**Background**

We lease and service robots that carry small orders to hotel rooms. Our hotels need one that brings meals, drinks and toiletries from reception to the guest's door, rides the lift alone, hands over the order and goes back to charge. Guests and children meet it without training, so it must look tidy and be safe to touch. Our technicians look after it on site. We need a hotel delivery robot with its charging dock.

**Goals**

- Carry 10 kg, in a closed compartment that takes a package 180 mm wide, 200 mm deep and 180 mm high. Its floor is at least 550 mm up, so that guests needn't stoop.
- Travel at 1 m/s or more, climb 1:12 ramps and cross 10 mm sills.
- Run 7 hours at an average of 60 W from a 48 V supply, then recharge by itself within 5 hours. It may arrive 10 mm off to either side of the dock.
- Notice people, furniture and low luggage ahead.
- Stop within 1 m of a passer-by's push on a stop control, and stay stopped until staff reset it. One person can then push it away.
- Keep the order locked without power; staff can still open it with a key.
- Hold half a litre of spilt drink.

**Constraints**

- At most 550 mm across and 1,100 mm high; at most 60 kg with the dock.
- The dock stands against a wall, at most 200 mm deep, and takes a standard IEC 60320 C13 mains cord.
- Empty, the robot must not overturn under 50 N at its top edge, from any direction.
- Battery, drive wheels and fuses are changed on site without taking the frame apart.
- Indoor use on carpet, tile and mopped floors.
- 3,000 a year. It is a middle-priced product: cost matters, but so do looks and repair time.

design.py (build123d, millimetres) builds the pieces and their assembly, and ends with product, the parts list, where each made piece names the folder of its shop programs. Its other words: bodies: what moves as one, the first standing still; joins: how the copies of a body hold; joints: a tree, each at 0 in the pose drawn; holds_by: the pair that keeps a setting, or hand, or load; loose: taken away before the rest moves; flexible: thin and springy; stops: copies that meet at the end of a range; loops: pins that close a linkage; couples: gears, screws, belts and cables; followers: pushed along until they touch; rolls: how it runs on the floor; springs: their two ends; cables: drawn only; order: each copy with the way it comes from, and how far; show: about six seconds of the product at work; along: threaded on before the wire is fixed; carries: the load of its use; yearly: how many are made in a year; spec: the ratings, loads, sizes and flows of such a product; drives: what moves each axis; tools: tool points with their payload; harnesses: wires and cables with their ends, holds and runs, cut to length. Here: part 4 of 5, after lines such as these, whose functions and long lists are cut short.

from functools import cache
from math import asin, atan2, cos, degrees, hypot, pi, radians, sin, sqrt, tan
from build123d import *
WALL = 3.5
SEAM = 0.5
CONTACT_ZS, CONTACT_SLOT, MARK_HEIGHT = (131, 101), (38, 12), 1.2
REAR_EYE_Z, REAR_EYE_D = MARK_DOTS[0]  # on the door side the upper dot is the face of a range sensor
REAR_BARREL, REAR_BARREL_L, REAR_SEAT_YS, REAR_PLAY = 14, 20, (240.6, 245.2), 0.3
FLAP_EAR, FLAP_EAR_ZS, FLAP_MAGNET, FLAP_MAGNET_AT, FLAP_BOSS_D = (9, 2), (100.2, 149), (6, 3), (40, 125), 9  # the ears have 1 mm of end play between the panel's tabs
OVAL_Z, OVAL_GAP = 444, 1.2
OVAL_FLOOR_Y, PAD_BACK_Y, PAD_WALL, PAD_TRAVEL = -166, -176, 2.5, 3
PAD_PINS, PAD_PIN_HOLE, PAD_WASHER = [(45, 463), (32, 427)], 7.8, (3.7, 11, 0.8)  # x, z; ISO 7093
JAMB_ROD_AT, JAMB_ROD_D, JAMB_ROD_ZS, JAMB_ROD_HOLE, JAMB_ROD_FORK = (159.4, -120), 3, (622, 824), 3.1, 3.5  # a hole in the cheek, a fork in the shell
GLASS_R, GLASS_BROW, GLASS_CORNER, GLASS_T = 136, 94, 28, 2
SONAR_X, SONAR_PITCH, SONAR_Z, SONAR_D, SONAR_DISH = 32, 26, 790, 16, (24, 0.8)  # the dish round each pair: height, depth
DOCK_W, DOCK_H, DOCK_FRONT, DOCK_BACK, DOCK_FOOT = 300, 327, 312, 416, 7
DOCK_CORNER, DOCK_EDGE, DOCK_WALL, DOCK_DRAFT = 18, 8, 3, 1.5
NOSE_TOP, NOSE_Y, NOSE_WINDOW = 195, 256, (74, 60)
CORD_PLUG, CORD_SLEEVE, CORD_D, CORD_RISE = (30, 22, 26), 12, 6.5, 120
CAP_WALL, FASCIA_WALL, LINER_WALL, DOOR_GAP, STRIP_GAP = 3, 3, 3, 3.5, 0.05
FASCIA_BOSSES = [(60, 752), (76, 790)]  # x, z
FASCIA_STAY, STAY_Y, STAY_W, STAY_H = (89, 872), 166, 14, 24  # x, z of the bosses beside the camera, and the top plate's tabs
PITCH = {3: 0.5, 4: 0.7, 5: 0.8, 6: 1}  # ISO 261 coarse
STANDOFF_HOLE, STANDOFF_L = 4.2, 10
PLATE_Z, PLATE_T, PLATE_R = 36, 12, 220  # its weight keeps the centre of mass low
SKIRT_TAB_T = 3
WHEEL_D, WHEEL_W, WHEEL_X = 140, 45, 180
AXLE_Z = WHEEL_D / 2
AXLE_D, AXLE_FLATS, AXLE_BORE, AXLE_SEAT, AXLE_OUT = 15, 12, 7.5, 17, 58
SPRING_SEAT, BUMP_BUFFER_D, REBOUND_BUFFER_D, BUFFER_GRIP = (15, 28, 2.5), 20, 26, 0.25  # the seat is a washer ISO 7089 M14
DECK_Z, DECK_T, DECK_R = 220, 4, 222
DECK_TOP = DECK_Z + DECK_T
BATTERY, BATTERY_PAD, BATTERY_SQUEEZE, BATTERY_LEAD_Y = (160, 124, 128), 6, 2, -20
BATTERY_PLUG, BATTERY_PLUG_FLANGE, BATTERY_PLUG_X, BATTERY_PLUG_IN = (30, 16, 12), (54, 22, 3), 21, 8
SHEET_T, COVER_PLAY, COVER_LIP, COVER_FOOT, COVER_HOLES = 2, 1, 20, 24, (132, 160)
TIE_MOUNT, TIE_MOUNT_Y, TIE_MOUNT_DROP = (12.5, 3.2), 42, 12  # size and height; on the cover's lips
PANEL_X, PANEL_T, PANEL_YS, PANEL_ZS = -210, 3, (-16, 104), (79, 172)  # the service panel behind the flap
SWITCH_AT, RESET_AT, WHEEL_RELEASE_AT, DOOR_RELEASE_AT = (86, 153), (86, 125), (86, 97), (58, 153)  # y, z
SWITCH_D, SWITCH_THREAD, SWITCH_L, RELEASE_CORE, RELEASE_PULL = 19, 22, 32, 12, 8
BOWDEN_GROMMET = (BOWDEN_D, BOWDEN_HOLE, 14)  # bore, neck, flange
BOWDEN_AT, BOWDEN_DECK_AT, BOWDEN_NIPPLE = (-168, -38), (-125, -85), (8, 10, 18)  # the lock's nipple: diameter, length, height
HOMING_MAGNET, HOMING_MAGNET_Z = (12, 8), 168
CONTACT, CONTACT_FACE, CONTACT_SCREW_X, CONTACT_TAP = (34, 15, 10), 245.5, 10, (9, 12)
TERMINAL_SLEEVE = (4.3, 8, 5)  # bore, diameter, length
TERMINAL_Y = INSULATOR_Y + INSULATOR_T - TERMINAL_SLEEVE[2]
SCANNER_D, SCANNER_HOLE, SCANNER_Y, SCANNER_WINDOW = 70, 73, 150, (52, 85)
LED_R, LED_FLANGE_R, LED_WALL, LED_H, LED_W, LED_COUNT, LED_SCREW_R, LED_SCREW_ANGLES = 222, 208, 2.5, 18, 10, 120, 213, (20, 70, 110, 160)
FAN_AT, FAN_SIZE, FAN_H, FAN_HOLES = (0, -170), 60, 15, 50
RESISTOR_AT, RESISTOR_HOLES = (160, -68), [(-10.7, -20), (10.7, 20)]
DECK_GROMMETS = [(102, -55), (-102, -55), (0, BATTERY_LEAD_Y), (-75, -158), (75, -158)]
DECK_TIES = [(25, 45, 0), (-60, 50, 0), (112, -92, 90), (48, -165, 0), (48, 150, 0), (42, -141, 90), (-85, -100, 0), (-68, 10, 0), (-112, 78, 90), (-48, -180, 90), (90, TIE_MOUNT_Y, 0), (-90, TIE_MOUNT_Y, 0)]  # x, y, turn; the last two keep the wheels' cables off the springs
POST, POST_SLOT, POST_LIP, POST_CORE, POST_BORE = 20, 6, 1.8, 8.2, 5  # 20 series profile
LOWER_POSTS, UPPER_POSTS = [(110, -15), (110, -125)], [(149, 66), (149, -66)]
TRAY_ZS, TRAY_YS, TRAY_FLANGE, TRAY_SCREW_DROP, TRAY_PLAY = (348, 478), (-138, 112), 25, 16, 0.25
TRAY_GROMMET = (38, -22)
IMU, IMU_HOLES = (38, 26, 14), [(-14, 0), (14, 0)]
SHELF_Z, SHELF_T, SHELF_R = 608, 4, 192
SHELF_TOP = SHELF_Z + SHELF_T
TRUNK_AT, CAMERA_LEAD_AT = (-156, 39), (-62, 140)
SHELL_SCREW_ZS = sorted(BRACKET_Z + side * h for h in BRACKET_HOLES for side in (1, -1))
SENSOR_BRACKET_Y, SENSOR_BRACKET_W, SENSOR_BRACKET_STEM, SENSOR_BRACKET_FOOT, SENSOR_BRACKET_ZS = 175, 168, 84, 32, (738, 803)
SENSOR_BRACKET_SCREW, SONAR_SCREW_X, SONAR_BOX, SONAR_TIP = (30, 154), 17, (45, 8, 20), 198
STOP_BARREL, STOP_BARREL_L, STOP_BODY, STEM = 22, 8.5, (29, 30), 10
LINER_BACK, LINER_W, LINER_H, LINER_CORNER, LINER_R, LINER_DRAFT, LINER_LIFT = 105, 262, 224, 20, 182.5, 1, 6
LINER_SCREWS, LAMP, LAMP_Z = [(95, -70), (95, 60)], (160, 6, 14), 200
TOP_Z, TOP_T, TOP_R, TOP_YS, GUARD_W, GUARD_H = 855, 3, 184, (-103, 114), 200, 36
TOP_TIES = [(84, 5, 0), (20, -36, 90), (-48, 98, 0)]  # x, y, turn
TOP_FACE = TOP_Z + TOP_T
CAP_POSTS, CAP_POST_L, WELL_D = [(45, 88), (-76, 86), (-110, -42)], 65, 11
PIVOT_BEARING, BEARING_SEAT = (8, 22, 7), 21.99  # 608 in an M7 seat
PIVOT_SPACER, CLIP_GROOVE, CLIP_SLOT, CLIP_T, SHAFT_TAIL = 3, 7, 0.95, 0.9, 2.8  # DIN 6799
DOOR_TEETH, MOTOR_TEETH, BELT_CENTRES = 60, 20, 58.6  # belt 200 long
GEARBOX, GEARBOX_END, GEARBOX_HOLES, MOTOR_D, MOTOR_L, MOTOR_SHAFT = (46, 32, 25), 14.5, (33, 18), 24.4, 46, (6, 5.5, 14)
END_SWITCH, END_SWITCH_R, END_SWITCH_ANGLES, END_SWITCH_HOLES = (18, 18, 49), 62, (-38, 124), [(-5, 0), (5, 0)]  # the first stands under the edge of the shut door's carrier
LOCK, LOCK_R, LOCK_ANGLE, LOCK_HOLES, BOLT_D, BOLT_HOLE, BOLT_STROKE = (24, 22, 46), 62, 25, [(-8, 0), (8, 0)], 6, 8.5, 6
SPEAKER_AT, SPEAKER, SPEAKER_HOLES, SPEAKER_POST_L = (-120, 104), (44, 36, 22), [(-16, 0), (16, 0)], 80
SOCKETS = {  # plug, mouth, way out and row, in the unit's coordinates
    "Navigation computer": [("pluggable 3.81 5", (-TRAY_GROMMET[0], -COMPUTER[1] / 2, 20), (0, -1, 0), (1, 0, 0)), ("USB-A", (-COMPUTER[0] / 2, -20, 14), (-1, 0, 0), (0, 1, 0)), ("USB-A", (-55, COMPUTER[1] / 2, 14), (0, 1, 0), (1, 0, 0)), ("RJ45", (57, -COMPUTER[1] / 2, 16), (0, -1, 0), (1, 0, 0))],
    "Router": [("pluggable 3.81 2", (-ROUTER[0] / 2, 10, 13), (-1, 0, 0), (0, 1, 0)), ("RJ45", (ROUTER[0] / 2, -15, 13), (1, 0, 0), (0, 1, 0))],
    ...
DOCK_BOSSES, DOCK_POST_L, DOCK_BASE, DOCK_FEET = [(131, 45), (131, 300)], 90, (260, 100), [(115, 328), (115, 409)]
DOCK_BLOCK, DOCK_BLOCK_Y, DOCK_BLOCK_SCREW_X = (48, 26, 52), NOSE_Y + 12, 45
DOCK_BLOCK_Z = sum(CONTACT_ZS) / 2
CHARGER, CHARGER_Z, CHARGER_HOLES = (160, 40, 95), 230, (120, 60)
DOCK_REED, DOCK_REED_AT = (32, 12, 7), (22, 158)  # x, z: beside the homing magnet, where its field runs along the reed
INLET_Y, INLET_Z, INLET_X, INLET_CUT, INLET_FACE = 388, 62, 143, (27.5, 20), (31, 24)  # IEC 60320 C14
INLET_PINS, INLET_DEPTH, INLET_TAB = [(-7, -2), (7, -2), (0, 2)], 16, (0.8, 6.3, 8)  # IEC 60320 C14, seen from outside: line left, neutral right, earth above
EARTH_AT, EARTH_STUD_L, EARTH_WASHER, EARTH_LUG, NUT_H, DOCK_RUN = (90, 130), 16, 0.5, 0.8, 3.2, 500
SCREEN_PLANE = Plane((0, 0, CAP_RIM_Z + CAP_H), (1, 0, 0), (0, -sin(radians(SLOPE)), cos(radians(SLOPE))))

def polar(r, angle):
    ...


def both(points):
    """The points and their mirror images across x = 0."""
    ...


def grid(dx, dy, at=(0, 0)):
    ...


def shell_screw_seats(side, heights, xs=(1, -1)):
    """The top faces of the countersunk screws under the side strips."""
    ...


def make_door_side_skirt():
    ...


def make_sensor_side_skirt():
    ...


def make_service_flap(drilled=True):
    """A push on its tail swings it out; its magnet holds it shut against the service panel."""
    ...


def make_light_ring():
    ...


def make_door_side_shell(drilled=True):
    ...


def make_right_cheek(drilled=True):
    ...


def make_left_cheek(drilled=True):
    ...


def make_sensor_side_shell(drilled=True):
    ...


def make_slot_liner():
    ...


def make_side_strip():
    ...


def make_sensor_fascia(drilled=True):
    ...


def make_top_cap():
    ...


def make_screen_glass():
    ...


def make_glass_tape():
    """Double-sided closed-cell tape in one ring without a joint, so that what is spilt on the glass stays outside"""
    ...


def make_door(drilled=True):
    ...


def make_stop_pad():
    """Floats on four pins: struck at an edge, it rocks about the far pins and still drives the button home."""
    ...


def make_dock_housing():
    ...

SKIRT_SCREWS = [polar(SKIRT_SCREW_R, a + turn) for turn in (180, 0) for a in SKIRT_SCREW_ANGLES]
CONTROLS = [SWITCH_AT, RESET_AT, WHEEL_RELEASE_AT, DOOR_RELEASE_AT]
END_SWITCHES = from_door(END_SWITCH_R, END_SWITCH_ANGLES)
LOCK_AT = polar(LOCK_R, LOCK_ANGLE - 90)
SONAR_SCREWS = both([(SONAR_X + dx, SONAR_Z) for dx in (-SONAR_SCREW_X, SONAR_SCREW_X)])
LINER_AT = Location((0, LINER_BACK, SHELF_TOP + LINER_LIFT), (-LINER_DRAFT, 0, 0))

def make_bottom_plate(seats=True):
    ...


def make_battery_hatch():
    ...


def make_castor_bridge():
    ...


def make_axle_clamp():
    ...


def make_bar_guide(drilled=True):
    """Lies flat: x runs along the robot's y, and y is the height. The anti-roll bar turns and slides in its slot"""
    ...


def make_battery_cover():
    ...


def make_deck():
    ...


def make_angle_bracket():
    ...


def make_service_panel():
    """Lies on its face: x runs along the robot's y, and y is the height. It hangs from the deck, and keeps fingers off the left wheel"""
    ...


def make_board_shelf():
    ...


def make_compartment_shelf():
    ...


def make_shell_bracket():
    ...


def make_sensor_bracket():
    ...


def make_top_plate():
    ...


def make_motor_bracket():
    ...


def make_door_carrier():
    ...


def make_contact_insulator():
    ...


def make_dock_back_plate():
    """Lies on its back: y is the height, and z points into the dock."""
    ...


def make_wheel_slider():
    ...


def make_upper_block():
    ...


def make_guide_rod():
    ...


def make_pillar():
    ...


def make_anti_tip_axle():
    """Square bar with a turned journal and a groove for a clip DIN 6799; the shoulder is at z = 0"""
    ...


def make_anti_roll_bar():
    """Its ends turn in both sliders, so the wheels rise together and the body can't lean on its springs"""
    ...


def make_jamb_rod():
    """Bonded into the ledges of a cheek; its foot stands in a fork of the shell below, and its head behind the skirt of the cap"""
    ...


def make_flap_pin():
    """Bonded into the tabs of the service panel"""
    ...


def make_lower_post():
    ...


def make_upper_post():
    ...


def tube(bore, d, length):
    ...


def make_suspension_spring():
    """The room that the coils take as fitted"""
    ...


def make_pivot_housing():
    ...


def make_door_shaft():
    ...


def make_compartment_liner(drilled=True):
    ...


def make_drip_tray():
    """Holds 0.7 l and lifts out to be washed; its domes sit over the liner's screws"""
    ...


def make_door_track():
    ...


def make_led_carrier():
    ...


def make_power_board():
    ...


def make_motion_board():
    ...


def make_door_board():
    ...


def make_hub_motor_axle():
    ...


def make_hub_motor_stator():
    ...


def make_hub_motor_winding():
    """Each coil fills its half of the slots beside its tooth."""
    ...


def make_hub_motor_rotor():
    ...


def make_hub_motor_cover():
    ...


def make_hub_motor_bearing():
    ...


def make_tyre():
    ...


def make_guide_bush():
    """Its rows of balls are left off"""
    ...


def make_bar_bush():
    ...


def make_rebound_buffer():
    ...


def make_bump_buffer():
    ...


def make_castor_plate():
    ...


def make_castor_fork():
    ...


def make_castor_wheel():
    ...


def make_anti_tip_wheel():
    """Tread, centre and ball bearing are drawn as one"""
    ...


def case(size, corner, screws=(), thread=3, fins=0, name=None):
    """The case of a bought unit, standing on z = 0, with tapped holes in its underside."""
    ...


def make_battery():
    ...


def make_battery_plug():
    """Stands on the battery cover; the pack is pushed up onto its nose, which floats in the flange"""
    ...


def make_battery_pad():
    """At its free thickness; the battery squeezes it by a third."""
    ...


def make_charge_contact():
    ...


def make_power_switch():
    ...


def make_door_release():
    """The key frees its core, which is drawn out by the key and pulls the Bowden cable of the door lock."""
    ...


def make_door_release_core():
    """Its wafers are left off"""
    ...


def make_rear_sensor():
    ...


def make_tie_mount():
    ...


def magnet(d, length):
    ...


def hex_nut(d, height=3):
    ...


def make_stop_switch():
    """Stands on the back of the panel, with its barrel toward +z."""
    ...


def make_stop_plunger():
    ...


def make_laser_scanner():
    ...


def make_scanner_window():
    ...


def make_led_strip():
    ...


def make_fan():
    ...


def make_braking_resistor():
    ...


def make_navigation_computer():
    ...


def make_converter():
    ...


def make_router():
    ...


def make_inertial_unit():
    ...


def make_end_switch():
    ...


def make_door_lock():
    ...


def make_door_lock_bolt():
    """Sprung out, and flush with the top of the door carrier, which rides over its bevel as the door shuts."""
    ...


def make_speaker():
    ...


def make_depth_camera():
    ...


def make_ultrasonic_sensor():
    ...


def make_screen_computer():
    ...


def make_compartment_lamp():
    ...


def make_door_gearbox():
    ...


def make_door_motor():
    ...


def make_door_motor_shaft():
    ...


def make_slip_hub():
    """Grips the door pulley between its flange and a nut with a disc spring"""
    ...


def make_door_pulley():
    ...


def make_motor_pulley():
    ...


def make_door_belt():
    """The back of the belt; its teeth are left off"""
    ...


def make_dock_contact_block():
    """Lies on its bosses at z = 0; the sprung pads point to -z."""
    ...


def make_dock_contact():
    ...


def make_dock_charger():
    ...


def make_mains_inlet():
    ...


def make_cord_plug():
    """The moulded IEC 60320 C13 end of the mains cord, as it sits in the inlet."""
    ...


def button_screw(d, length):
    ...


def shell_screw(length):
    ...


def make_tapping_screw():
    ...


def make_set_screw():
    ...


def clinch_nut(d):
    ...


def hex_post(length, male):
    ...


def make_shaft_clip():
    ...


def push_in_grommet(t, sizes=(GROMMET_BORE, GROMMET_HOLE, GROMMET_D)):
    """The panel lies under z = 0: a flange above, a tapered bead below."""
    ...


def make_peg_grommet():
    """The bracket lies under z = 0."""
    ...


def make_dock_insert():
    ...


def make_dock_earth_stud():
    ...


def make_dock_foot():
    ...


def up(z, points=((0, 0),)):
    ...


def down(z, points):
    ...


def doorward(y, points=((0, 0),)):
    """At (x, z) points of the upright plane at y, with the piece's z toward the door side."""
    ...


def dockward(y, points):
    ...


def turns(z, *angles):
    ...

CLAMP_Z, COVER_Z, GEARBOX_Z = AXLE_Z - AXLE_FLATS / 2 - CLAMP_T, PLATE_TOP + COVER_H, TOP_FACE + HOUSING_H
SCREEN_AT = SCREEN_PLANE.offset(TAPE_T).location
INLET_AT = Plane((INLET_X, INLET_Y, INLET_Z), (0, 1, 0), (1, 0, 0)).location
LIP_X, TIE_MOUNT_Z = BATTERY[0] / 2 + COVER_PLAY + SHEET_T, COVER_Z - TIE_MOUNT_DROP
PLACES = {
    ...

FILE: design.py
    "Ultrasonic sensor": dockward(SENSOR_BRACKET_Y, both([(SONAR_X, SONAR_Z)])),
    "Sensor screw": doorward(SENSOR_BRACKET_Y - SHEET_T, SONAR_SCREWS),
    "Fascia screw": doorward(SENSOR_BRACKET_Y - SHEET_T, both(FASCIA_BOSSES)) + doorward(STAY_Y - TOP_T, both([FASCIA_STAY])),
    "Sensor bracket nut": up(SHELF_TOP + SHEET_T, both([SENSOR_BRACKET_SCREW])),
    "Sensor bracket screw": down(SHELF_Z, both([SENSOR_BRACKET_SCREW])),
    "Door-side skirt": turns(0, 180),
    "Rear sensor": dockward(-REAR_SEAT_YS[1], [(0, REAR_EYE_Z)]),
    "Rear sensor nut": dockward(-REAR_SEAT_YS[0], [(0, REAR_EYE_Z)]),
    "Sensor-side skirt": up(0),
    "Skirt screw": down(PLATE_Z - SKIRT_TAB_T, SKIRT_SCREWS),
    "Light ring": up(0),
    "Door-side shell": up(0),
    "Stop switch": doorward(OVAL_FLOOR_Y + WALL, [(0, OVAL_Z)]),
    "Stop plunger": doorward(OVAL_FLOOR_Y + WALL, [(0, OVAL_Z)]),
    "Stop switch nut": doorward(OVAL_FLOOR_Y, [(0, OVAL_Z)]),
    "Stop pad": up(0),
    "Pad washer": dockward(OVAL_FLOOR_Y + WALL, both(PAD_PINS)),
    "Pad screw": dockward(OVAL_FLOOR_Y + WALL + PAD_WASHER[2], both(PAD_PINS)),
    "Sensor-side shell": up(0),
    "Right cheek": up(0),
    "Left cheek": up(0),
    "Jamb rod": up(JAMB_ROD_ZS[0], both([JAMB_ROD_AT])),
    "Shell screw": shell_screw_seats(-1, SHELL_SCREW_ZS[:2]) + shell_screw_seats(1, SHELL_SCREW_ZS[:2]),
    "Upper shell screw": shell_screw_seats(-1, SHELL_SCREW_ZS[2:]) + shell_screw_seats(1, SHELL_SCREW_ZS[2:]),
    "Side strip": turns(0, 0, 180),
    "Top cap": up(0),
    "Glass tape": [SCREEN_PLANE.offset(-GLASS_T).location],
    "Screen glass": [SCREEN_AT],
    "Screen computer": [SCREEN_AT],
    "Dock back plate": doorward(DOCK_BACK + SHEET_T),
    "Dock housing": up(0),
    "Dock insert": dockward(DOCK_BACK - DOCK_POST_L, both(DOCK_BOSSES)),
    "Dock post": doorward(DOCK_BACK, both(DOCK_BOSSES)),
    "Dock screw": dockward(DOCK_BACK + SHEET_T, both(DOCK_BOSSES) + grid(*CHARGER_HOLES, (0, CHARGER_Z))),
    "Dock charger": doorward(DOCK_BACK, [(0, CHARGER_Z)]),
    "Dock contact block": dockward(DOCK_BLOCK_Y, [(0, DOCK_BLOCK_Z)]),
    "Dock contact": doorward(DOCK_BLOCK_Y, [(0, z) for z in CONTACT_ZS]),
    "Dock block screw": dockward(DOCK_BLOCK_Y + 2, both([(DOCK_BLOCK_SCREW_X, DOCK_BLOCK_Z)])),

    "Dock reed switch": dockward(NOSE_Y + DOCK_WALL, [DOCK_REED_AT]),
    "Dock inlet": [INLET_AT],
    "Dock cord plug": [INLET_AT],
    "Dock earth stud": doorward(DOCK_BACK + SHEET_T, [EARTH_AT]),
    "Dock earth washer": doorward(DOCK_BACK, [EARTH_AT]),
    "Dock earth nut": [at for k in range(3) for at in doorward(DOCK_BACK - EARTH_WASHER - k * (NUT_H + EARTH_LUG), [EARTH_AT])],
    "Dock foot": up(DOCK_FOOT - 2 * SHEET_T, both(DOCK_FEET)),
}

if __name__ == "__main__":

    def placed(name, piece):
        return [place * piece for place in PLACES[name]]

    assembly = Compound(children=[
        *placed("Bottom plate", make_bottom_plate()),  # Bottom plate
        *placed("Castor bridge", make_castor_bridge()),  # Castor bridge
        *placed("Castor nut", clinch_nut(6)),  # Castor nut
        *placed("Castor plate", make_castor_plate()),  # Castor plate
        *placed("Castor fork", make_castor_fork()),  # Castor fork
        *placed("Castor wheel", make_castor_wheel()),  # Castor wheel
        *placed("Castor screw", button_screw(6, 12)),  # Castor screw
        *placed("Bridge screw", button_screw(6, 12)),  # Bridge screw
        *placed("Anti-tip axle", make_anti_tip_axle()),  # Anti-tip axle
        *placed("Anti-tip wheel", make_anti_tip_wheel()),  # Anti-tip wheel
        *placed("Anti-tip clip", make_shaft_clip()),  # Anti-tip clip
        *placed("Anti-tip screw", button_screw(5, 20)),  # Anti-tip screw
        *placed("Guide rod", make_guide_rod()),  # Guide rod
        *placed("Pillar", make_pillar()),  # Pillar
        *placed("Chassis screw", button_screw(6, 25)),  # Chassis screw
        *placed("Rebound buffer", make_rebound_buffer()),  # Rebound buffer
        *placed("Wheel slider", make_wheel_slider()),  # Wheel slider
        *placed("Guide bush", make_guide_bush()),  # Guide bush
        *placed("Spring seat", tube(*SPRING_SEAT)),  # Spring seat
        *placed("Bar bush", make_bar_bush()),  # Bar bush
        *placed("Anti-roll bar", make_anti_roll_bar()),  # Anti-roll bar
        *placed("Bar guide", make_bar_guide()),  # Bar guide
        *placed("Bar guide screw", button_screw(5, 25)),  # Bar guide screw
        *placed("Hub motor axle", make_hub_motor_axle()),  # Hub motor axle
        *placed("Hub motor stator", make_hub_motor_stator()),  # Hub motor stator
        *placed("Hub motor winding", make_hub_motor_winding()),  # Hub motor winding
        *placed("Hub motor rotor", make_hub_motor_rotor()),  # Hub motor rotor
        *placed("Hub motor cover", make_hub_motor_cover()),  # Hub motor cover
        *placed("Hub motor bearing", make_hub_motor_bearing()),  # Hub motor bearing
        *placed("Tyre", make_tyre()),  # Tyre
        *placed("Axle clamp", make_axle_clamp()),  # Axle clamp
        *placed("Clamp screw", button_screw(5, 16)),  # Clamp screw
        *placed("Bump buffer", make_bump_buffer()),  # Bump buffer
        *placed("Suspension spring", make_suspension_spring()),  # Suspension spring
        *placed("Upper block", make_upper_block()),  # Upper block
        *placed("Rod screw", button_screw(6, 20)),  # Rod screw
        *placed("Battery hatch", make_battery_hatch()),  # Battery hatch
        *placed("Hatch screw", button_screw(5, 12)),  # Hatch screw
        *placed("Battery", make_battery()),  # Battery
        *placed("Battery pad", make_battery_pad()),  # Battery pad
        *placed("Battery cover", make_battery_cover()),  # Battery cover
        *placed("Battery plug", make_battery_plug()),  # Battery plug
        *placed("Battery plug screw", button_screw(3, 6)),  # Battery plug screw
        *placed("Cover screw", button_screw(4, 8)),  # Cover screw
        *placed("Tie mount", make_tie_mount()),  # Tie mount
        *placed("Service panel", make_service_panel()),  # Service panel
        *placed("Panel screw", button_screw(4, 8)),  # Panel screw
        *placed("Power switch", make_power_switch()),  # Power switch
        *placed("Reset button", make_power_switch()),  # Reset button
        *placed("Wheel release button", make_power_switch()),  # Wheel release button
        *placed("Door release", make_door_release()),  # Door release
        *placed("Door release core", make_door_release_core()),  # Door release core
        *placed("Power switch nut", hex_nut(SWITCH_D)),  # Power switch nut
        *placed("Service flap", make_service_flap()),  # Service flap
        *placed("Flap magnet", magnet(*FLAP_MAGNET)),  # Flap magnet
        *placed("Flap pin", make_flap_pin()),  # Flap pin
        *placed("Deck", make_deck()),  # Deck
        *placed("Deck screw", button_screw(6, 16)),  # Deck screw
        *placed("Deck grommet", push_in_grommet(DECK_T)),  # Deck grommet
        *placed("Angle bracket", make_angle_bracket()),  # Angle bracket
        *placed("Angle screw", button_screw(4, 8)),  # Angle screw
        *placed("Contact insulator", make_contact_insulator()),  # Contact insulator
        *placed("Insulator screw", button_screw(4, 8)),  # Insulator screw
        *placed("Charge contact", make_charge_contact()),  # Charge contact
        *placed("Contact screw", button_screw(4, 10)),  # Contact screw
        *placed("Terminal sleeve", tube(*TERMINAL_SLEEVE)),  # Terminal sleeve
        *placed("Terminal screw", button_screw(4, 12)),  # Terminal screw
        *placed("Homing magnet", magnet(*HOMING_MAGNET)),  # Homing magnet
        *placed("Board standoff", tube(3, STANDOFF_HOLE, STANDOFF_L)),  # Board standoff
        *placed("Power board", make_power_board()),  # Power board
        *placed("Motion board", make_motion_board()),  # Motion board
        *placed("Door board", make_door_board()),  # Door board
        *placed("Board screw", button_screw(3, 6)),  # Board screw
        *placed("Fan", make_fan()),  # Fan
        *placed("Fan screw", button_screw(3, 20)),  # Fan screw
        *placed("Braking resistor", make_braking_resistor()),  # Braking resistor
        *placed("Resistor screw", button_screw(3, 8)),  # Resistor screw
        *placed("Laser scanner", make_laser_scanner()),  # Laser scanner
        *placed("Scanner window", make_scanner_window()),  # Scanner window
        *placed("Scanner screw", button_screw(3, 8)),  # Scanner screw
        *placed("LED carrier", make_led_carrier()),  # LED carrier
        *placed("LED carrier screw", button_screw(3, 8)),  # LED carrier screw
        *placed("LED strip", make_led_strip()),  # LED strip
        *placed("Slot liner", make_slot_liner()),  # Slot liner
        *placed("Slot screw", button_screw(4, 8)),  # Slot screw
        *placed("Lower post", make_lower_post()),  # Lower post
        *placed("Upper post", make_upper_post()),  # Upper post
        *placed("Post screw", button_screw(6, 16)),  # Post screw
        *placed("Board shelf", make_board_shelf()),  # Board shelf
        *placed("Shelf grommet", push_in_grommet(SHEET_T)),  # Shelf grommet
        *placed("Shelf nut", clinch_nut(5)),  # Shelf nut
        *placed("Shelf screw", button_screw(5, 25)),  # Shelf screw
        *placed("Converter", make_converter()),  # Converter
        *placed("Inertial unit", make_inertial_unit()),  # Inertial unit
        *placed("Inertial unit screw", button_screw(3, 6)),  # Inertial unit screw
        *placed("Navigation computer", make_navigation_computer()),  # Navigation computer
        *placed("Router", make_router()),  # Router
        *placed("Unit screw", button_screw(4, 8)),  # Unit screw
        *placed("Compartment shelf", make_compartment_shelf()),  # Compartment shelf
        *placed("Grommet", push_in_grommet(TOP_T)),  # Grommet
        *placed("Bowden grommet", push_in_grommet(DECK_T, BOWDEN_GROMMET)),  # Bowden grommet
        *placed("Top Bowden grommet", push_in_grommet(TOP_T, BOWDEN_GROMMET)),  # Top Bowden grommet
        *placed("Clinch nut", clinch_nut(4)),  # Clinch nut
        *placed("Shell bracket", make_shell_bracket()),  # Shell bracket
        *placed("Shell nut", clinch_nut(4)),  # Shell nut
        *placed("Peg grommet", make_peg_grommet()),  # Peg grommet
        *placed("Bracket screw", button_screw(4, 12)),  # Bracket screw
        *placed("Door track", make_door_track()),  # Door track
        *placed("Track screw", button_screw(3, 8)),  # Track screw
        *placed("Liner spacer", tube(4.3, 12, LINER_LIFT)),  # Liner spacer
        *placed("Liner rest", case((20, 20, LINER_LIFT), 3)),  # Liner rest
        *placed("Compartment liner", make_compartment_liner()),  # Compartment liner
        *placed("Liner screw", button_screw(4, 16)),  # Liner screw
        *placed("Drip tray", make_drip_tray()),  # Drip tray
        *placed("Compartment lamp", make_compartment_lamp()),  # Compartment lamp
        *placed("Top plate", make_top_plate()),  # Top plate
        *placed("Pivot housing", make_pivot_housing()),  # Pivot housing
        *placed("Housing screw", button_screw(4, 10)),  # Housing screw
        *placed("Pivot bearing outer ring", tube(13, *PIVOT_BEARING[1:])),  # Pivot bearing outer ring
        *placed("Pivot bearing inner ring", tube(PIVOT_BEARING[0], 12.5, PIVOT_BEARING[2])),  # Pivot bearing inner ring
        *placed("Door shaft", make_door_shaft()),  # Door shaft
        *placed("Pivot spacer", tube(8.2, 12, PIVOT_SPACER)),  # Pivot spacer
        *placed("Shaft clip", make_shaft_clip()),  # Shaft clip
        *placed("Slip hub", make_slip_hub()),  # Slip hub
        *placed("Door pulley", make_door_pulley()),  # Door pulley
        *placed("Motor pulley", make_motor_pulley()),  # Motor pulley
        *placed("Set screw", make_set_screw()),  # Set screw
        *placed("Door belt", make_door_belt()),  # Door belt
        *placed("Motor bracket", make_motor_bracket()),  # Motor bracket
        *placed("Motor bracket screw", button_screw(3, 6)),  # Motor bracket screw
        *placed("Door gearbox", make_door_gearbox()),  # Door gearbox
        *placed("Door motor", make_door_motor()),  # Door motor
        *placed("Door motor shaft", make_door_motor_shaft()),  # Door motor shaft
        *placed("Gearbox screw", button_screw(3, 6)),  # Gearbox screw
        *placed("End switch", make_end_switch()),  # End switch
        *placed("Door lock", make_door_lock()),  # Door lock
        *placed("Door lock bolt", make_door_lock_bolt()),  # Door lock bolt
        *placed("Speaker post", hex_post(SPEAKER_POST_L, True)),  # Speaker post
        *placed("Speaker screw", button_screw(4, 8)),  # Speaker screw
        *placed("Speaker", make_speaker()),  # Speaker
        *placed("Top plate screw", button_screw(3, 8)),  # Top plate screw
        *placed("Cap post", hex_post(CAP_POST_L, False)),  # Cap post
        *placed("Cap screw", button_screw(4, 10)),  # Cap screw
        *placed("Door", make_door()),  # Door
        *placed("Door carrier", make_door_carrier()),  # Door carrier
        *placed("Door screw", button_screw(4, 8)),  # Door screw
        *placed("Hub screw", button_screw(4, 8)),  # Hub screw
        *placed("Sensor fascia", make_sensor_fascia()),  # Sensor fascia
        *placed("Depth camera", make_depth_camera()),  # Depth camera
        *placed("Camera screw", button_screw(3, 8)),  # Camera screw
        *placed("Sensor bracket", make_sensor_bracket()),  # Sensor bracket
        *placed("Ultrasonic sensor", make_ultrasonic_sensor()),  # Ultrasonic sensor
        *placed("Sensor screw", button_screw(3, 6)),  # Sensor screw
        *placed("Fascia screw", make_tapping_screw()),  # Fascia screw
        *placed("Sensor bracket nut", clinch_nut(4)),  # Sensor bracket nut
        *placed("Sensor bracket screw", button_screw(4, 10)),  # Sensor bracket screw
        *placed("Door-side skirt", make_door_side_skirt()),  # Door-side skirt
        *placed("Rear sensor", make_rear_sensor()),  # Rear sensor
        *placed("Rear sensor nut", hex_nut(REAR_BARREL)),  # Rear sensor nut
        *placed("Sensor-side skirt", make_sensor_side_skirt()),  # Sensor-side skirt
        *placed("Skirt screw", button_screw(4, 10)),  # Skirt screw
        *placed("Light ring", make_light_ring()),  # Light ring
        *placed("Door-side shell", make_door_side_shell()),  # Door-side shell
        *placed("Stop switch", make_stop_switch()),  # Stop switch
        *placed("Stop plunger", make_stop_plunger()),  # Stop plunger
        *placed("Stop switch nut", hex_nut(STOP_BARREL)),  # Stop switch nut
        *placed("Stop pad", make_stop_pad()),  # Stop pad
        *placed("Pad washer", tube(*PAD_WASHER)),  # Pad washer
        *placed("Pad screw", make_tapping_screw()),  # Pad screw
        *placed("Sensor-side shell", make_sensor_side_shell()),  # Sensor-side shell
        *placed("Right cheek", make_right_cheek()),  # Right cheek
        *placed("Left cheek", make_left_cheek()),  # Left cheek
        *placed("Jamb rod", make_jamb_rod()),  # Jamb rod
        *placed("Shell screw", shell_screw(14)),  # Shell screw
        *placed("Upper shell screw", shell_screw(10)),  # Upper shell screw
        *placed("Side strip", make_side_strip()),  # Side strip
        *placed("Top cap", make_top_cap()),  # Top cap
        *placed("Glass tape", make_glass_tape()),  # Glass tape
        *placed("Screen glass", make_screen_glass()),  # Screen glass
        *placed("Screen computer", make_screen_computer()),  # Screen computer
        *placed("Dock back plate", make_dock_back_plate()),  # Dock back plate
        *placed("Dock housing", make_dock_housing()),  # Dock housing
        *placed("Dock insert", make_dock_insert()),  # Dock insert
        *placed("Dock post", hex_post(DOCK_POST_L, True)),  # Dock post
        *placed("Dock screw", button_screw(4, 8)),  # Dock screw
        *placed("Dock charger", make_dock_charger()),  # Dock charger
        *placed("Dock contact block", make_dock_contact_block()),  # Dock contact block
        *placed("Dock contact", make_dock_contact()),  # Dock contact
        *placed("Dock block screw", make_tapping_screw()),  # Dock block screw
        *placed("Dock reed switch", case(DOCK_REED, 2)),  # Dock reed switch
        *placed("Dock inlet", make_mains_inlet()),  # Dock inlet
        *placed("Dock cord plug", make_cord_plug()),  # Dock cord plug
        *placed("Dock earth stud", make_dock_earth_stud()),  # Dock earth stud
        *placed("Dock earth washer", tube(4.3, 8, EARTH_WASHER)),  # Dock earth washer
        *placed("Dock earth nut", hex_nut(4, NUT_H)),  # Dock earth nut
        *placed("Dock foot", make_dock_foot()),  # Dock foot
    ])


# The product


def made(folder, material, finish):
    return {"folder": folder, "material": material, "finish": finish}


def bought(name, material, finish, grams, threads=()):
    return {"bought": name, "material": material, "finish": finish, "grams": grams, **({"threads": threads} if threads else {})}


def thread(male, d, pitch, start, end):
    return {"male": male, "d": d, "pitch": pitch, "from": start, "to": end}


def tapped_holes(d, points, depth, z=0):
    return [thread(False, d, PITCH[d], (x, y, z), (x, y, z + depth)) for x, y in points]


def every(*names):
    return [f"{name}-{k + 1}" for name in names for k in range(len(PLACES[name]))]


def put(copies, way=None, travel=40):
    step = {"put": [copies] if isinstance(copies, str) else copies}
    return {**step, "from": way, "travel": travel} if way else step


def group(name, *steps):
    return {"group": name, "steps": list(steps)}


def hinge(name, on, moves, at, axis, **more):
    return {"name": name, "type": "hinge", "on": on, "moves": moves, "at": at, "axis": axis, **more}


WHITE, BLACK = "white paint", "black paint"
ABOVE, BELOW, RIGHT, LEFT, DOOR_SIDE, DOCK_SIDE = (0, 0, 1), (0, 0, -1), (1, 0, 0), (-1, 0, 0), (0, -1, 0), (0, 1, 0)
HUB_MOTOR = "servo hub motor wheel 140 mm, 48 V 5.5 A, 8.5 N m rated, 25.5 N m peak, 320 rpm, with built-in drive and magnetic encoder, CAN, IP65, lead with plug"
CASTOR = "swivel castor, top plate 77 x 67 for M6, 75 x 26 polyurethane, offset 20, 75 kg"
SCANNER = "laser scanner (lidar) 25 m, 240 degrees, USB, 5 V 3 W"
DOOR_MOTOR = "worm gear motor 24 V 30 rpm, 0.5 N m, 46 x 32, shaft 6 mm, suppressed, with Hall encoder"
STOP_SWITCH = "stop push button 22 mm, spring return, 2 NC with positive opening, square stem"
DOOR_LOCK = "fail-secure solenoid latch 24 V 3 W, bevelled bolt 6 mm that can't turn, stroke 6 mm, sprung out, powered to open, with Bowden release"
DOOR_RELEASE = "keyed emergency release lock 19 mm, pull-out core, spring return, with 1.1 m Bowden cable"
SWITCH_THREADS = [thread(True, SWITCH_D, 1, (0, 0, 0), (0, 0, SWITCH_THREAD))]
DOOR_PULLEY = "timing pulley GT2, 60 teeth, 6 mm belt, on a friction slip hub set to 1.5 N m, bore 8"
SCREEN = "7 inch touch screen computer with cover glass and Wi-Fi, 24 V 6 W"
DOCK_CONTACTS = "sprung charging contact block, 2 poles, 60 V 10 A"
SIDES = [(0, "right", 1), (1, "left", -1)]
ENDS = [(0, "rear", -1), (1, "front", 1)]
HUB_FIXED = ("Hub motor axle", "Hub motor stator", "Hub motor winding")
HUB_TURNING = ("Hub motor rotor", "Hub motor cover", "Hub motor bearing", "Tyre")
DOCK = every(*[name for name in PLACES if name.startswith("Dock")])

# Supply rails
#   48 V, 11 A (33 A for a second): battery, 20 A fuse, drive relay, transistor switch with a precharge thermistor; 10 A fuses to the wheel drives (5.5 A each, CAN, encoders inside), 5 A to the braking resistor, which returns through the wheel release.
#   48 V, 4 A: battery, its own fuse, main switch, to the converter and the 12 V regulator of the power board.
#   24 V, 5 A: converter; fused on the motion board for computer, router and head. The door board drives lock and lamp from it, and the motor (DRV8871, 0.25 A) through the stop relay.
#   12 V, 1 A: light ring, fan, drive relay and braking relay.
#   5 V and 3.3 V: made on the motion and door boards for their controllers, the stop relay, the inertial unit, the door's encoder and the ultrasonic sensors.
#   54.6 V, 3 A: the dock's charger, through the contacts, a 5 A fuse and a diode. The robot's homing magnet switches it on by a reed switch, whatever is left in the battery. Scanner and camera hang on the computer's USB.
# Stop: the pad drops a self-holding relay, which only the reset button behind the service flap picks up again. The door motor loses its supply at once.
#   The controller brakes the wheels (0.8 s, 0.5 m). After 1.3 s a timer opens transistor switch and drive relay, whatever the controller does, and lays the braking resistor across the drives.
#   The motors then brake as generators, as they do switched off or with a flat battery: 0.7 m from full speed. There is no holding brake, so that staff can push the robot away; on a 1:12 ramp it creeps at 0.4 m/s.
#   At each start the controller proves both switches by the drives' voltage.
#   To push it, staff latch the wheel release: one pole stops the timer, so the drives stay off, and the other parts the resistor from them.
# Reversing: the robot turns on the spot and drives sensors first. It backs only off its dock, at 0.15 m/s and with the wheels' push held to 40 N, and stops for anything that the rear sensor finds within 0.4 m.


def plug(board, ref):
    return {"board": f"{board} board-1", "ref": ref}


def socket(unit, k=0, copy=1):
    by, mouth, out, row = SOCKETS[unit][k]
    face = Plane(PLACES[unit][copy - 1] * Plane(mouth, row, out).location)
    return {"on": f"{unit}-{copy}", "by": by, **{key: [round(v, 3) for v in way] for key, way in (("at", face.origin), ("out", face.z_dir), ("row", face.x_dir))}}


def lead(on, at, out, by="lead", **more):
    return {"on": on, "by": by, "at": at, "out": out, **more}


def tie(on, at, along):
    return {"tie": on, "at": at, "along": along}


def bridge_tie(on, place, z):
    return tie(on, (*place[:2], z), RIGHT if place[2] else DOCK_SIDE)


def under_deck(k):
    return bridge_tie("Deck-1", DECK_TIES[k], DECK_Z - 4)


def lip_tie(k):
    """On a tie mount of the battery cover."""
    x, y, z = (PLACES["Tie mount"][k] * Pos(Z=TIE_MOUNT[1] + 3)).position
    return tie(f"Tie mount-{k + 1}", (x, y, z), DOCK_SIDE)


def wheel_plug(side, way, mate):
    """One half of the pair that lies between the tie mounts of a lip."""
    return {"on": "Battery cover-1", "by": "Mini-Fit 2x2", "at": (side * (LIP_X + 7), 0, TIE_MOUNT_Z), "out": way, "row": RIGHT, "mates": mate}


def wires(a, b, size, *cores):
    """cores: net, pin at a, colour and amps; at b they lie in this order."""
    return [[net, f"{a}.{pin}", f"{b}.{k}", f"{size} {colour}", amps] for k, (net, pin, colour, amps) in enumerate(cores, 1)]


def pair(net, amps, pins=(1, 2), back="GND"):
    return (net, pins[0], "red", amps), (back, pins[1], "black", amps)


def can(first):
    return ("CANH", first, "white", 0.05), ("CANL", first + 1, "grey", 0.05)


def loom(name, after, a, b, way, size, *cores, cover=None, **holds):
    """A harness with two ends; without cores, a ready-made cable."""
    content = {"wires": wires("a", "b", size, *cores)} if cores else {"cables": [{"kind": size, "d": 3.8, "from": "a", "to": "b", "amps": 0.6}]}
    return {"name": name, "after": after, "ends": {"a": a, "b": b}, "holds": holds, "runs": [{"via": ["a", *way, "b"], **({"cover": cover} if cover else {})}], **content}


def passing(at, z, way=1):
    """Points on each side of a grommet, upward or downward."""
    return [(*at, z - 12 * way), (*at, z + 14 * way)]


POST_X, POST_Y = LOWER_POSTS[0]
RIGHT_WAY, LEFT_WAY = both([TRAY_GROMMET])
LAMP_LEAD = tuple((LINER_AT * Pos(0, -LINER_WALL, LAMP_Z)).position)
CHARGER_UNDERSIDE = (DOCK_BACK - CHARGER[1] / 2, CHARGER_Z - CHARGER[2] / 2)
INLET_TABS = [(INLET_X - INLET_DEPTH - 1, INLET_Y + x, INLET_Z + y) for x, y in INLET_PINS]
CORD_X = INLET_X + 3 + CORD_PLUG[2] + CORD_SLEEVE
LINK = [("ARMED", "red"), ("RUN", "orange"), ("RELAY", "yellow"), ("POWER", "blue"), ("V_BATTERY", "pink"), ("V_CHARGE", "violet"), ("V_DRIVE", "brown"), ("LED_DATA", "green"), ("GND", "black")]

HARNESSES = [
    loom("Battery", "@deck", plug("Power", "J1"), lead("Battery plug-1", (-3, BATTERY_LEAD_Y, COVER_Z + SHEET_T + BATTERY_PLUG[2]), ABOVE),
         [200, (-28, -42, 300), *passing((-3, BATTERY_LEAD_Y), DECK_Z, -1)], "AWG12 silicone", *pair("BAT+", 14, (2, 1))),
    {"name": "Charge", "after": "@deck",
     "ends": {"a": plug("Power", "J2"), **{pole: lead(f"Terminal screw-{k + 1}", (CONTACT_SCREW_X, TERMINAL_Y, CONTACT_ZS[k]), RIGHT, "ring M4", row=DOOR_SIDE) for k, pole in enumerate(("plus", "minus"))}},
     "holds": {name: bridge_tie("Deck-1", DECK_TIES[k], DECK_Z - 3) for name, k in (("s", 0), ("t", 4))},
     "runs": [["a", 245, (-45, -25, 268), (-5, -6, 256), *passing((5.5, BATTERY_LEAD_Y + 3), DECK_Z, -1), (14, 4, 200), "s", 110, "t"], ["t", 135, (42, 195, 185), "plus"], ["t", 165, (50, 204, 165), "minus"]],
     "wires": [["CHARGE", "a.1", "plus.1", "AWG18 red", 3], ["GND", "a.2", "minus.1", "AWG18 black", 3]]},

    {"name": "Service panel", "after": "LED strip-1",
     "ends": {"a": plug("Power", "J3"), "latch": plug("Power", "J13"), "brake": plug("Power", "J6"),
              **{lug: lead("Braking resistor-1", (RESISTOR_AT[0], RESISTOR_AT[1] + 25 * way, DECK_TOP + 9), (0, way, 0), "solder") for lug, way in (("b", -1), ("c", 1))},
              **{end: lead(button, (PANEL_X + SWITCH_L, *at), RIGHT, "solder", row=DOCK_SIDE, pitch=4) for end, button, at in zip(("switch", "reset", "release"), every("Power switch", "Reset button", "Wheel release button"), CONTROLS)}},
     "holds": {"t": bridge_tie("Deck-1", DECK_TIES[2], DECK_TOP + 3), **{name: under_deck(k) for k, name in enumerate("uvwx", 5)}},
     "runs": [["brake", 130, (62, -100, 280), (90, -96, 248), "t"], ["t", 65, (150, -104, 240), "b"], ["t", 105, (136, -60, 234), (148, -30, 238), "c"],
              ["t", 175, (90, -102, 234), (84, -135, 246), *passing((DECK_GROMMETS[4][0] + 3, DECK_GROMMETS[4][1]), DECK_Z, -1), "u"],
              ["latch", 160, (68, -135, 270), *passing((DECK_GROMMETS[4][0] - 3, DECK_GROMMETS[4][1]), DECK_Z, -1), "u"],
              ["a", 170, (-65, -140, 268), *passing((DECK_GROMMETS[3][0], DECK_GROMMETS[3][1] + 3), DECK_Z, -1), "v"],
              {"via": ["u", 155, (-40, -136, 212), (-76, -124, 212), "v", 115, "w", 100, (-76, 60, 212), "x"], "cover": "braid"},
              ["x", 108, (-142, 82, 190), "switch"], ["x", 125, (-140, 80, 175), "reset"], ["x", 150, (-136, 78, 160), "release"]],
     "wires": [*wires("a", "switch", "AWG20", ("SWITCH", 1, "red", 2), ("VSW", 3, "orange", 2)), *wires("latch", "reset", "AWG22", ("ARMED", 1, "pink", 0.1), ("RUN", 2, "blue", 0.1)),
               *wires("latch", "release", "AWG22", ("RUN", 3, "blue", 0.01), ("ENGAGED", 4, "yellow", 0.01)), ["RESISTOR", "brake.1", "b.1", "AWG18 silicone red", 5.7],
               ["RESISTOR_OUT", "c.1", "release.3", "AWG18 silicone brown", 5.7], ["BRAKE", "brake.4", "release.4", "AWG18 silicone orange", 5.7]]},
    *[{"name": f"{side} wheel".capitalize(), "after": "@deck",
       "ends": {"a": plug("Power", f"J{4 + k}"), "bus": plug("Power", f"J{11 + k}"), "b": wheel_plug(s, DOCK_SIDE, f"{side} motor lead.a".capitalize())},
       "holds": {"t": tie(f"Lower post-{k + 1}", (s * (POST_X - 5), POST_Y - POST / 2 - 4.5, 272), ABOVE), "v": under_deck(10 + k), "u": lip_tie(2 + k)},
       "runs": [["a", 130, (s * 80, -58, 305), "t"], ["bus", 145, (s * 86, -64, 305), "t"],
                {"via": ["t", 165, *passing(DECK_GROMMETS[k], DECK_Z, -1), (s * 96, -20, 200), "v", 100, (s * 90, 72, 186), "u", 32, "b"], "cover": "sleeve"}],
       "wires": [*wires("a", "b", "AWG16 silicone", *pair(f"VM_{side[0].upper()}", 5.5, (2, 1))), ["CANH", "bus.1", "b.3", "AWG26 silicone white", 0.05], ["CANL", "bus.2", "b.4", "AWG26 silicone grey", 0.05]]} for k, side, s in SIDES],
    *[{"name": f"{side} motor lead".capitalize(), "after": f"Axle clamp-{k + 1}",
       "ends": {"a": wheel_plug(s, DOOR_SIDE, f"{side} wheel.b".capitalize()), "b": lead(f"Hub motor axle-{k + 1}", (s * (WHEEL_X - AXLE_OUT), 0, AXLE_Z), (-s, 0, 0))},
       "holds": {"t": lip_tie(k)},
       "runs": [{"via": ["a", 32, "t", 185, (s * 91, -80, 122), (s * 93, -48, 78), (s * 100, -10, 70), "b"], "cover": "sleeve"}],
       "wires": [*wires("a", "b", "AWG16 silicone", *pair(f"VM_{side[0].upper()}", 5.5)), ["CANH", "a.3", "b.3", "AWG26 silicone white", 0.05], ["CANL", "a.4", "b.4", "AWG26 silicone grey", 0.05]]} for k, side, s in SIDES],
    loom("Fan", "@deck", plug("Power", "J9"), lead("Fan-1", (FAN_AT[0] - FAN_SIZE / 2, FAN_AT[1] + 15, DECK_TOP + 8), LEFT), [65, (-34, -138, 256)], "AWG26", *pair("+12V", 0.13)),
    loom("Light ring", "@deck", plug("Power", "J10"), lead("LED strip-1", (*polar(LED_R + 1.2, -78), DECK_TOP + 3 + LED_W), ABOVE, row=RIGHT),
         [95, (30, -134, 262), "t", 75, (47, -208, 252)], "AWG24", ("+12V", 1, "red", 0.7), ("LED_DATA", 2, "green", 0.01), ("GND", 3, "black", 0.7), t=bridge_tie("Deck-1", DECK_TIES[3], DECK_TOP + 2.5)),
    loom("Converter feed", "@lower board shelf", plug("Power", "J7"), socket("Converter"), [195, (-45, -85, 300), *passing(LEFT_WAY, TRAY_ZS[0] - 4)], "AWG20", *pair("VSW", 1.5), cover="twisted"),
    loom("Converter output", "@lower board shelf", plug("Motion", "J1"), socket("Converter", 1), [150, (-60, -40, 402), (-86, 15, 372)], "AWG20", *pair("+24V", 3), cover="twisted"),
    loom("Link", "@lower board shelf", plug("Power", "J8"), plug("Motion", "J2"), [265, (28, -95, 292), (36, -40, 312), *passing(RIGHT_WAY, TRAY_ZS[0]), (36, -33, 398)], "AWG24",
         *[(net, pin, colour, 0.2) for pin, (net, colour) in enumerate(LINK, 1)], *can(len(LINK) + 1), cover="braid"),
    loom("Inertial unit", "@lower board shelf", plug("Motion", "J7"), lead("Inertial unit-1", (0, -IMU[1] / 2, TRAY_ZS[0] + 9), DOOR_SIDE), [60, (0, -38, 382)], "AWG26", *pair("+5V", 0.05), *can(3)),
    loom("Rear sensor", "@lower board shelf", plug("Motion", "J8"), socket("Rear sensor"),
         [120, (-70, -132, 402), "t", 92, "u", 135, *passing((DECK_GROMMETS[3][0], DECK_GROMMETS[3][1] - 4), DECK_Z, -1), "v", 170, (0, -150, 200), (14, -170, 168)], "AWG26",
         ("+5V", 1, "red", 0.02), ("RANGE", 2, "yellow", 0.01), ("GND", 3, "black", 0.02), cover="twisted",
         **{name: tie("Lower post-4", (-POST_X + 6, LOWER_POSTS[1][1] - POST / 2 - 2, z), ABOVE) for name, z in (("t", 368), ("u", 280))}, v=under_deck(9)),
    loom("Computer", "@upper board shelf", plug("Motion", "J4"), socket("Navigation computer"), [165, *passing((LEFT_WAY[0] + 2, LEFT_WAY[1] + 2), TRAY_ZS[1] - 2)], "AWG22",
         *pair("PC_24V", 0.9), ("TXD", 3, "white", 0.01), ("RXD", 4, "blue", 0.01), ("GND", 5, "grey", 0.01), cover="braid"),
    loom("Router", "@upper board shelf", plug("Motion", "J5"), {**socket("Router"), "keyed": "coding pin"}, [225, *passing((LEFT_WAY[0] - 3, LEFT_WAY[1] - 3), TRAY_ZS[1]), (-72, -45, 502)], "AWG24", *pair("ROUTER_24V", 0.13), cover="twisted"),
    loom("Network", "@upper board shelf", socket("Navigation computer", 3), socket("Router", 1), [160, (66, -42, 512), (100, -58, 518), (112, -80, 502)], "Cat6"),
    loom("Scanner", "@upper board shelf", socket("Navigation computer", 1), lead("Laser scanner-1", (0, SCANNER_Y - SCANNER_D / 2, DECK_TOP + 12), DOOR_SIDE),
         [130, (-126, 25, 470), "t", 100, "u", 152, (-116, 1, 258), (-88, 14, 238), "v", 100], "USB cable",
         **{name: tie("Lower post-2", (-POST_X - POST / 2 - 2.5, POST_Y + 8, z), ABOVE) for name, z in (("t", 400), ("u", 305))}, v=bridge_tie("Deck-1", DECK_TIES[1], DECK_TOP + 2.5)),
    loom("Trunk", "@top plate", plug("Motion", "J6"), plug("Door", "J1"),
         [130, (-85, -75, 400), "t", 105, "u", 195, *passing(TRUNK_AT, SHELF_Z), "v", 125, "w", 160, *passing(TRUNK_AT, TOP_Z), (-140, 40, 906)], "AWG22", *pair("HEAD_24V", 1), *can(3), *pair("DOOR_24V", 0.25, (5, 6)), cover="braid",
         **{name: tie("Lower post-2", (-POST_X - 5, POST_Y - POST / 2 - 4, z), ABOVE) for name, z in (("t", 445), ("u", 545))},
         **{name: tie("Upper post-2", (TRUNK_AT[0], UPPER_POSTS[0][1] - POST / 2 - 4, z), ABOVE) for name, z in (("v", 675), ("w", 795))}),
    loom("Door motor", "@top plate", plug("Door", "J2"), lead("Door motor-1", (GEARBOX[0] - GEARBOX_END + MOTOR_L, BELT_CENTRES, GEARBOX_Z - GEARBOX[2] / 2), RIGHT),
         [105, (-45, -26, 890), "t", 90, "u", 75, (96, 42, 868)], "AWG26", ("MOTOR_A", 1, "red", 0.25), ("+3V3", 2, "blue", 0.02), ("HALL_A", 3, "yellow", 0.01), ("HALL_B", 4, "green", 0.01), ("GND", 5, "black", 0.02), ("MOTOR_B", 6, "white", 0.25),
         t=bridge_tie("Top plate-1", TOP_TIES[1], TOP_FACE + 2.5), u=bridge_tie("Top plate-1", TOP_TIES[0], TOP_FACE + 2.5)),
    {"name": "End switches and lock", "after": "@top plate",
     "ends": {"a": plug("Door", "J3"), "shut": lead("End switch-1", (END_SWITCHES[0][0] - END_SWITCH[0] / 2, END_SWITCHES[0][1], TOP_FACE + 8), LEFT), "open": lead("End switch-2", (END_SWITCHES[1][0], END_SWITCHES[1][1] - END_SWITCH[1] / 2, TOP_FACE + 8), DOOR_SIDE),
              "lock": lead("Door lock-1", (LOCK_AT[0] - LOCK[0] / 2, LOCK_AT[1], TOP_FACE + 8), LEFT)},
     "holds": {"t": {"by": "tape", "on": "Top plate-1", "at": (-20, -80, TOP_FACE + 2), "along": RIGHT}},
     "runs": [["a", 68, (-70, -38, 887), "shut"], ["a", 120, (-76, -45, 886), (-52, -78, 864), "t", 168, (40, -80, 863), (56, -45, 867), "open"], ["t", 47, "lock"]],
     "wires": [wire for end, first in (("shut", 1), ("open", 4)) for wire in wires("a", end, "AWG26", ("+24V", first, "brown", 0.02), (end.upper(), first + 1, "black", 0.01), ("GND", first + 2, "blue", 0.02))]
     + wires("a", "lock", "AWG26", *pair("+24V", 0.13, (7, 8), "LOCK"))},
    loom("Speaker", "@top plate", plug("Door", "J7"), lead("Speaker-1", (SPEAKER_AT[0], SPEAKER_AT[1] - 12, TOP_FACE + SPEAKER_POST_L), BELOW), [80], "AWG26", *pair("SPEAKER_A", 0.8, back="SPEAKER_B"), cover="twisted"),
    loom("Lamp", "@top plate", plug("Door", "J5"), lead("Compartment lamp-1", LAMP_LEAD, DOCK_SIDE), [80, (-40, 65, 888), "t", 90, (-22, 126, 850), (-5, 124, 824)], "AWG26", *pair("+24V", 0.07, back="LAMP"),
         t={"by": "tape", "on": "Top plate-1", "at": (-28, 100, TOP_FACE + 1.5), "along": DOCK_SIDE}),
    {"name": "Ultrasonic", "after": "@fascia",
     "ends": {"a": plug("Door", "J4"), "R": socket("Ultrasonic sensor", copy=1), "L": socket("Ultrasonic sensor", copy=2)},
     "holds": {"t": bridge_tie("Top plate-1", TOP_TIES[2], TOP_FACE + 2.5)},
     "runs": [["a", 60, (-56, 74, 886), "t"], ["t", 150, (-20, 135, 845), (28, 152, 802), "R"], ["t", 120, (-42, 135, 845), (-33, 152, 802), "L"]],
     "wires": [wire for end, first in (("L", 1), ("R", 5)) for wire in wires("a", end, "AWG26", ("+5V", first, "red", 0.02), (f"TRIGGER_{end}", first + 1, "white", 0.01), (f"ECHO_{end}", first + 2, "yellow", 0.01), ("GND", first + 3, "black", 0.02))]},
    loom("Camera", "@fascia", socket("Navigation computer", 2), socket("Depth camera"), [280, (-58, 162, 530), *passing(CAMERA_LEAD_AT, SHELF_Z), "t", 205, (-110, 132, 840), (-112, 148, 885)], "USB cable",
         t={"by": "tape", "on": "Compartment liner-1", "at": (-80, LINER_BACK + 4.5, 740), "along": ABOVE}),
    loom("Screen", "Top cap-1", plug("Door", "J6"), socket("Screen computer"), [175, (-50, -6, 897), (-96, -10, 902), (-100, 22, 905)], "AWG26",
         *pair("+24V", 0.25), ("TXD", 3, "white", 0.01), ("RXD", 4, "blue", 0.01), ("GND", 5, "grey", 0.01), ("SPEAKER_A", 6, "orange", 0.8), ("SPEAKER_B", 7, "brown", 0.8)),
    loom("Stop button", "@door-side shell", plug("Motion", "J3"), lead("Stop switch-1", (0, OVAL_FLOOR_Y + WALL + STOP_BODY[1], OVAL_Z), DOCK_SIDE, "ferrule", row=RIGHT, pitch=6),
         [280, (56, -70, 410), (52, -10, 432), (8, -24, 442)], "AWG22", *pair("+5V", 0.1, back="ARMED"), ("STOP", 3, "yellow", 0.01), ("GND", 4, "blue", 0.01), cover="sleeve"),
    {"name": "Mains", "after": "Dock inlet-1",
     "ends": {**{pole: lead("Dock inlet-1", at, LEFT, "spade 6.3") for pole, at in zip(("L", "N", "PE"), INLET_TABS)},
              **{lug: lead("Dock earth stud-1", (EARTH_AT[0], DOCK_BACK - EARTH_WASHER - NUT_H - k * (NUT_H + EARTH_LUG), EARTH_AT[1]), way, "ring M4", row=DOOR_SIDE) for k, (lug, way) in enumerate((("earth", BELOW), ("bond", RIGHT)))},
              "charger": lead("Dock charger-1", (55, *CHARGER_UNDERSIDE), BELOW, "ferrule", row=RIGHT, pitch=8)},
     "holds": {"t": {"by": "tape", "on": "Dock back plate-1", "at": (80, DOCK_BACK - 3.5, 88), "along": ABOVE}},
     "runs": [*[[pole, 65, "t"] for pole in ("N", "L", "PE")], ["t", 34, "earth"], ["t", 90, (118, 405, 112), "bond"], ["t", 100, "charger"]],
     "wires": [["L", "L.1", "charger.1", "0.75 mm2 brown", 1], ["N", "N.1", "charger.2", "0.75 mm2 blue", 1], ["PE", "PE.1", "earth.1", "0.75 mm2 green-yellow"], ["PE", "bond.1", "charger.3", "0.75 mm2 green-yellow"]]},
    {"name": "Mains cord", "after": "Dock cord plug-1",
     "ends": {"a": lead("Dock cord plug-1", (CORD_X, INLET_Y, INLET_Z), RIGHT, "mould"), "b": lead("Dock housing-1", (DOCK_W / 2 + CORD_D / 2 + SEAM, DOCK_BACK - CORD_D, INLET_Z + CORD_RISE), BELOW, "open")},
     "runs": [["a", 165, (CORD_X + 26, INLET_Y + 8, INLET_Z + 35), "b"]],
     "cables": [{"kind": "3x0.75 mains cord", "d": CORD_D, "from": "a", "to": "b", "amps": 1}]},
    loom("Dock contacts", "Dock inlet-1", lead("Dock charger-1", (-55, *CHARGER_UNDERSIDE), BELOW, "ferrule", row=RIGHT, pitch=8), lead("Dock contact block-1", (0, DOCK_BLOCK_Y + DOCK_BLOCK[1], DOCK_BLOCK_Z), DOCK_SIDE, "spade 4.8", row=RIGHT, pitch=12),
         [210, (-50, 385, 90), (-15, 345, 85)], "AWG18", *pair("CHARGE", 3)),
    loom("Dock enable", "Dock inlet-1", lead("Dock charger-1", (-25, *CHARGER_UNDERSIDE), BELOW, "ferrule", row=RIGHT, pitch=5), lead("Dock reed switch-1", (DOCK_REED_AT[0], NOSE_Y + DOCK_WALL + DOCK_REED[2], DOCK_REED_AT[1]), DOCK_SIDE),
         [230, (-16, 385, 110), (16, 335, 120)], "AWG24", *pair("ENABLE", 0.01, back="ENABLE_RETURN"), cover="twisted"),
]

BOWDEN_WAY = [  # from the door lock to its release: place and direction
    ((LOCK_AT[0] - LOCK[0] / 2 - BOWDEN_NIPPLE[1], LOCK_AT[1], TOP_FACE + BOWDEN_NIPPLE[2]), LEFT), ((-40, -78, 877), LEFT), ((-128, -62, 892), (-1, 0.5, 0)),
    ((*BOWDEN_AT, TOP_Z), BELOW), ((*BOWDEN_AT, SHELF_Z), BELOW), ((*BOWDEN_DECK_AT, DECK_TOP + 60), BELOW), ((*BOWDEN_DECK_AT, DECK_Z), BELOW),
    ((-117, -50, 185), DOCK_SIDE), ((-112, 28, 166), DOCK_SIDE), ((-142, *DOOR_RELEASE_AT), LEFT), ((PANEL_X + SWITCH_L, *DOOR_RELEASE_AT), LEFT),
]

# Machine screws are bought with a nylon locking patch (DIN 267-28); liquid thread lock would crack the ABS and PC.
# Screws that bear on plastic or thread into it are tightened to 0.5 N m, the terminal screws to 1.5 N m, those of the axle clamps to 2.5 N m.
# Service: castors, anti-tip wheels and battery come out from below, and the battery unplugs itself. Through its empty bay a hand parts each motor's plug and its tie, and the wheel then drops out with its lead.
# The side strips pull out of their grommets and bare the four screws of the door-side shell, which draws off forward under cheeks and cap; fuses and boards are behind it.
# Without power the door stays locked. The key release behind the service flap draws the bolt, and the door then slides by hand against the slip hub (8 N).
# The cap lifts off door drive and door board with its posts, whose screws come out through the compartment's roof.
ORDER = [
    put("Bottom plate-1"),
    put(every("Guide rod", "Pillar"), ABOVE), put(every("Chassis screw") + every("Rod screw")[4:], BELOW),
    put(every("Rebound buffer"), ABOVE, 180),
    group("battery cover", put("Battery cover-1"), put("Battery pad-1", BELOW, 140), put("Battery plug-1", ABOVE), put(every("Battery plug screw"), ABOVE), put(every("Tie mount")[::2], RIGHT), put(every("Tie mount")[1::2], LEFT)),
    put("@battery cover", ABOVE, 190), put(every("Cover screw"), ABOVE),
    *[group(f"{side} slider", put(f"Wheel slider-{k + 1}"), put(every("Guide bush")[k:4:2], ABOVE), put(every("Guide bush")[4 + k::2], BELOW), put(f"Bar bush-{k + 1}", (-s, 0, 0))) for k, side, s in SIDES],
    group("sliders", put("Anti-roll bar-1"), put("@right slider", RIGHT), put("@left slider", LEFT)), put("@sliders", ABOVE, 170),
    put(every("Bar guide"), DOCK_SIDE), put(every("Bar guide screw"), BELOW),
    put(every("Spring seat"), ABOVE, 100), put(every("Bump buffer"), ABOVE, 100), put(every("Suspension spring"), ABOVE, 110),
    put(every("Upper block"), ABOVE), put(every("Rod screw")[:4], ABOVE),
    *[step for k, end, _ in ENDS for step in (
        group(f"{end} castor", put(f"Castor bridge-{k + 1}"), put(every("Castor nut")[4 * k:4 * k + 4], ABOVE), put(every("Castor plate", "Castor fork", "Castor wheel")[k::2], BELOW, 80), put(every("Castor screw")[4 * k:4 * k + 4], BELOW, 16)),
        put(f"@{end} castor", ABOVE, 80))],
    put(every("Bridge screw"), ABOVE),
    group("contacts", put("Contact insulator-1"), put(every("Charge contact"), DOCK_SIDE), put(every("Contact screw", "Terminal sleeve"), DOOR_SIDE), put(every("Terminal screw"), DOOR_SIDE), put("Angle bracket-3", DOOR_SIDE), put(every("Insulator screw", "Homing magnet"), DOCK_SIDE)),
    group("service flap", put("Service flap-1"), put("Flap magnet-1", RIGHT)),
    group("service panel", put("Service panel-1"), put(every("Power switch", "Reset button", "Wheel release button", "Door release", "Door release core"), LEFT), put(every("Power switch nut"), RIGHT),
          put("@service flap", LEFT), put("Flap pin-1", ABOVE, 80)),
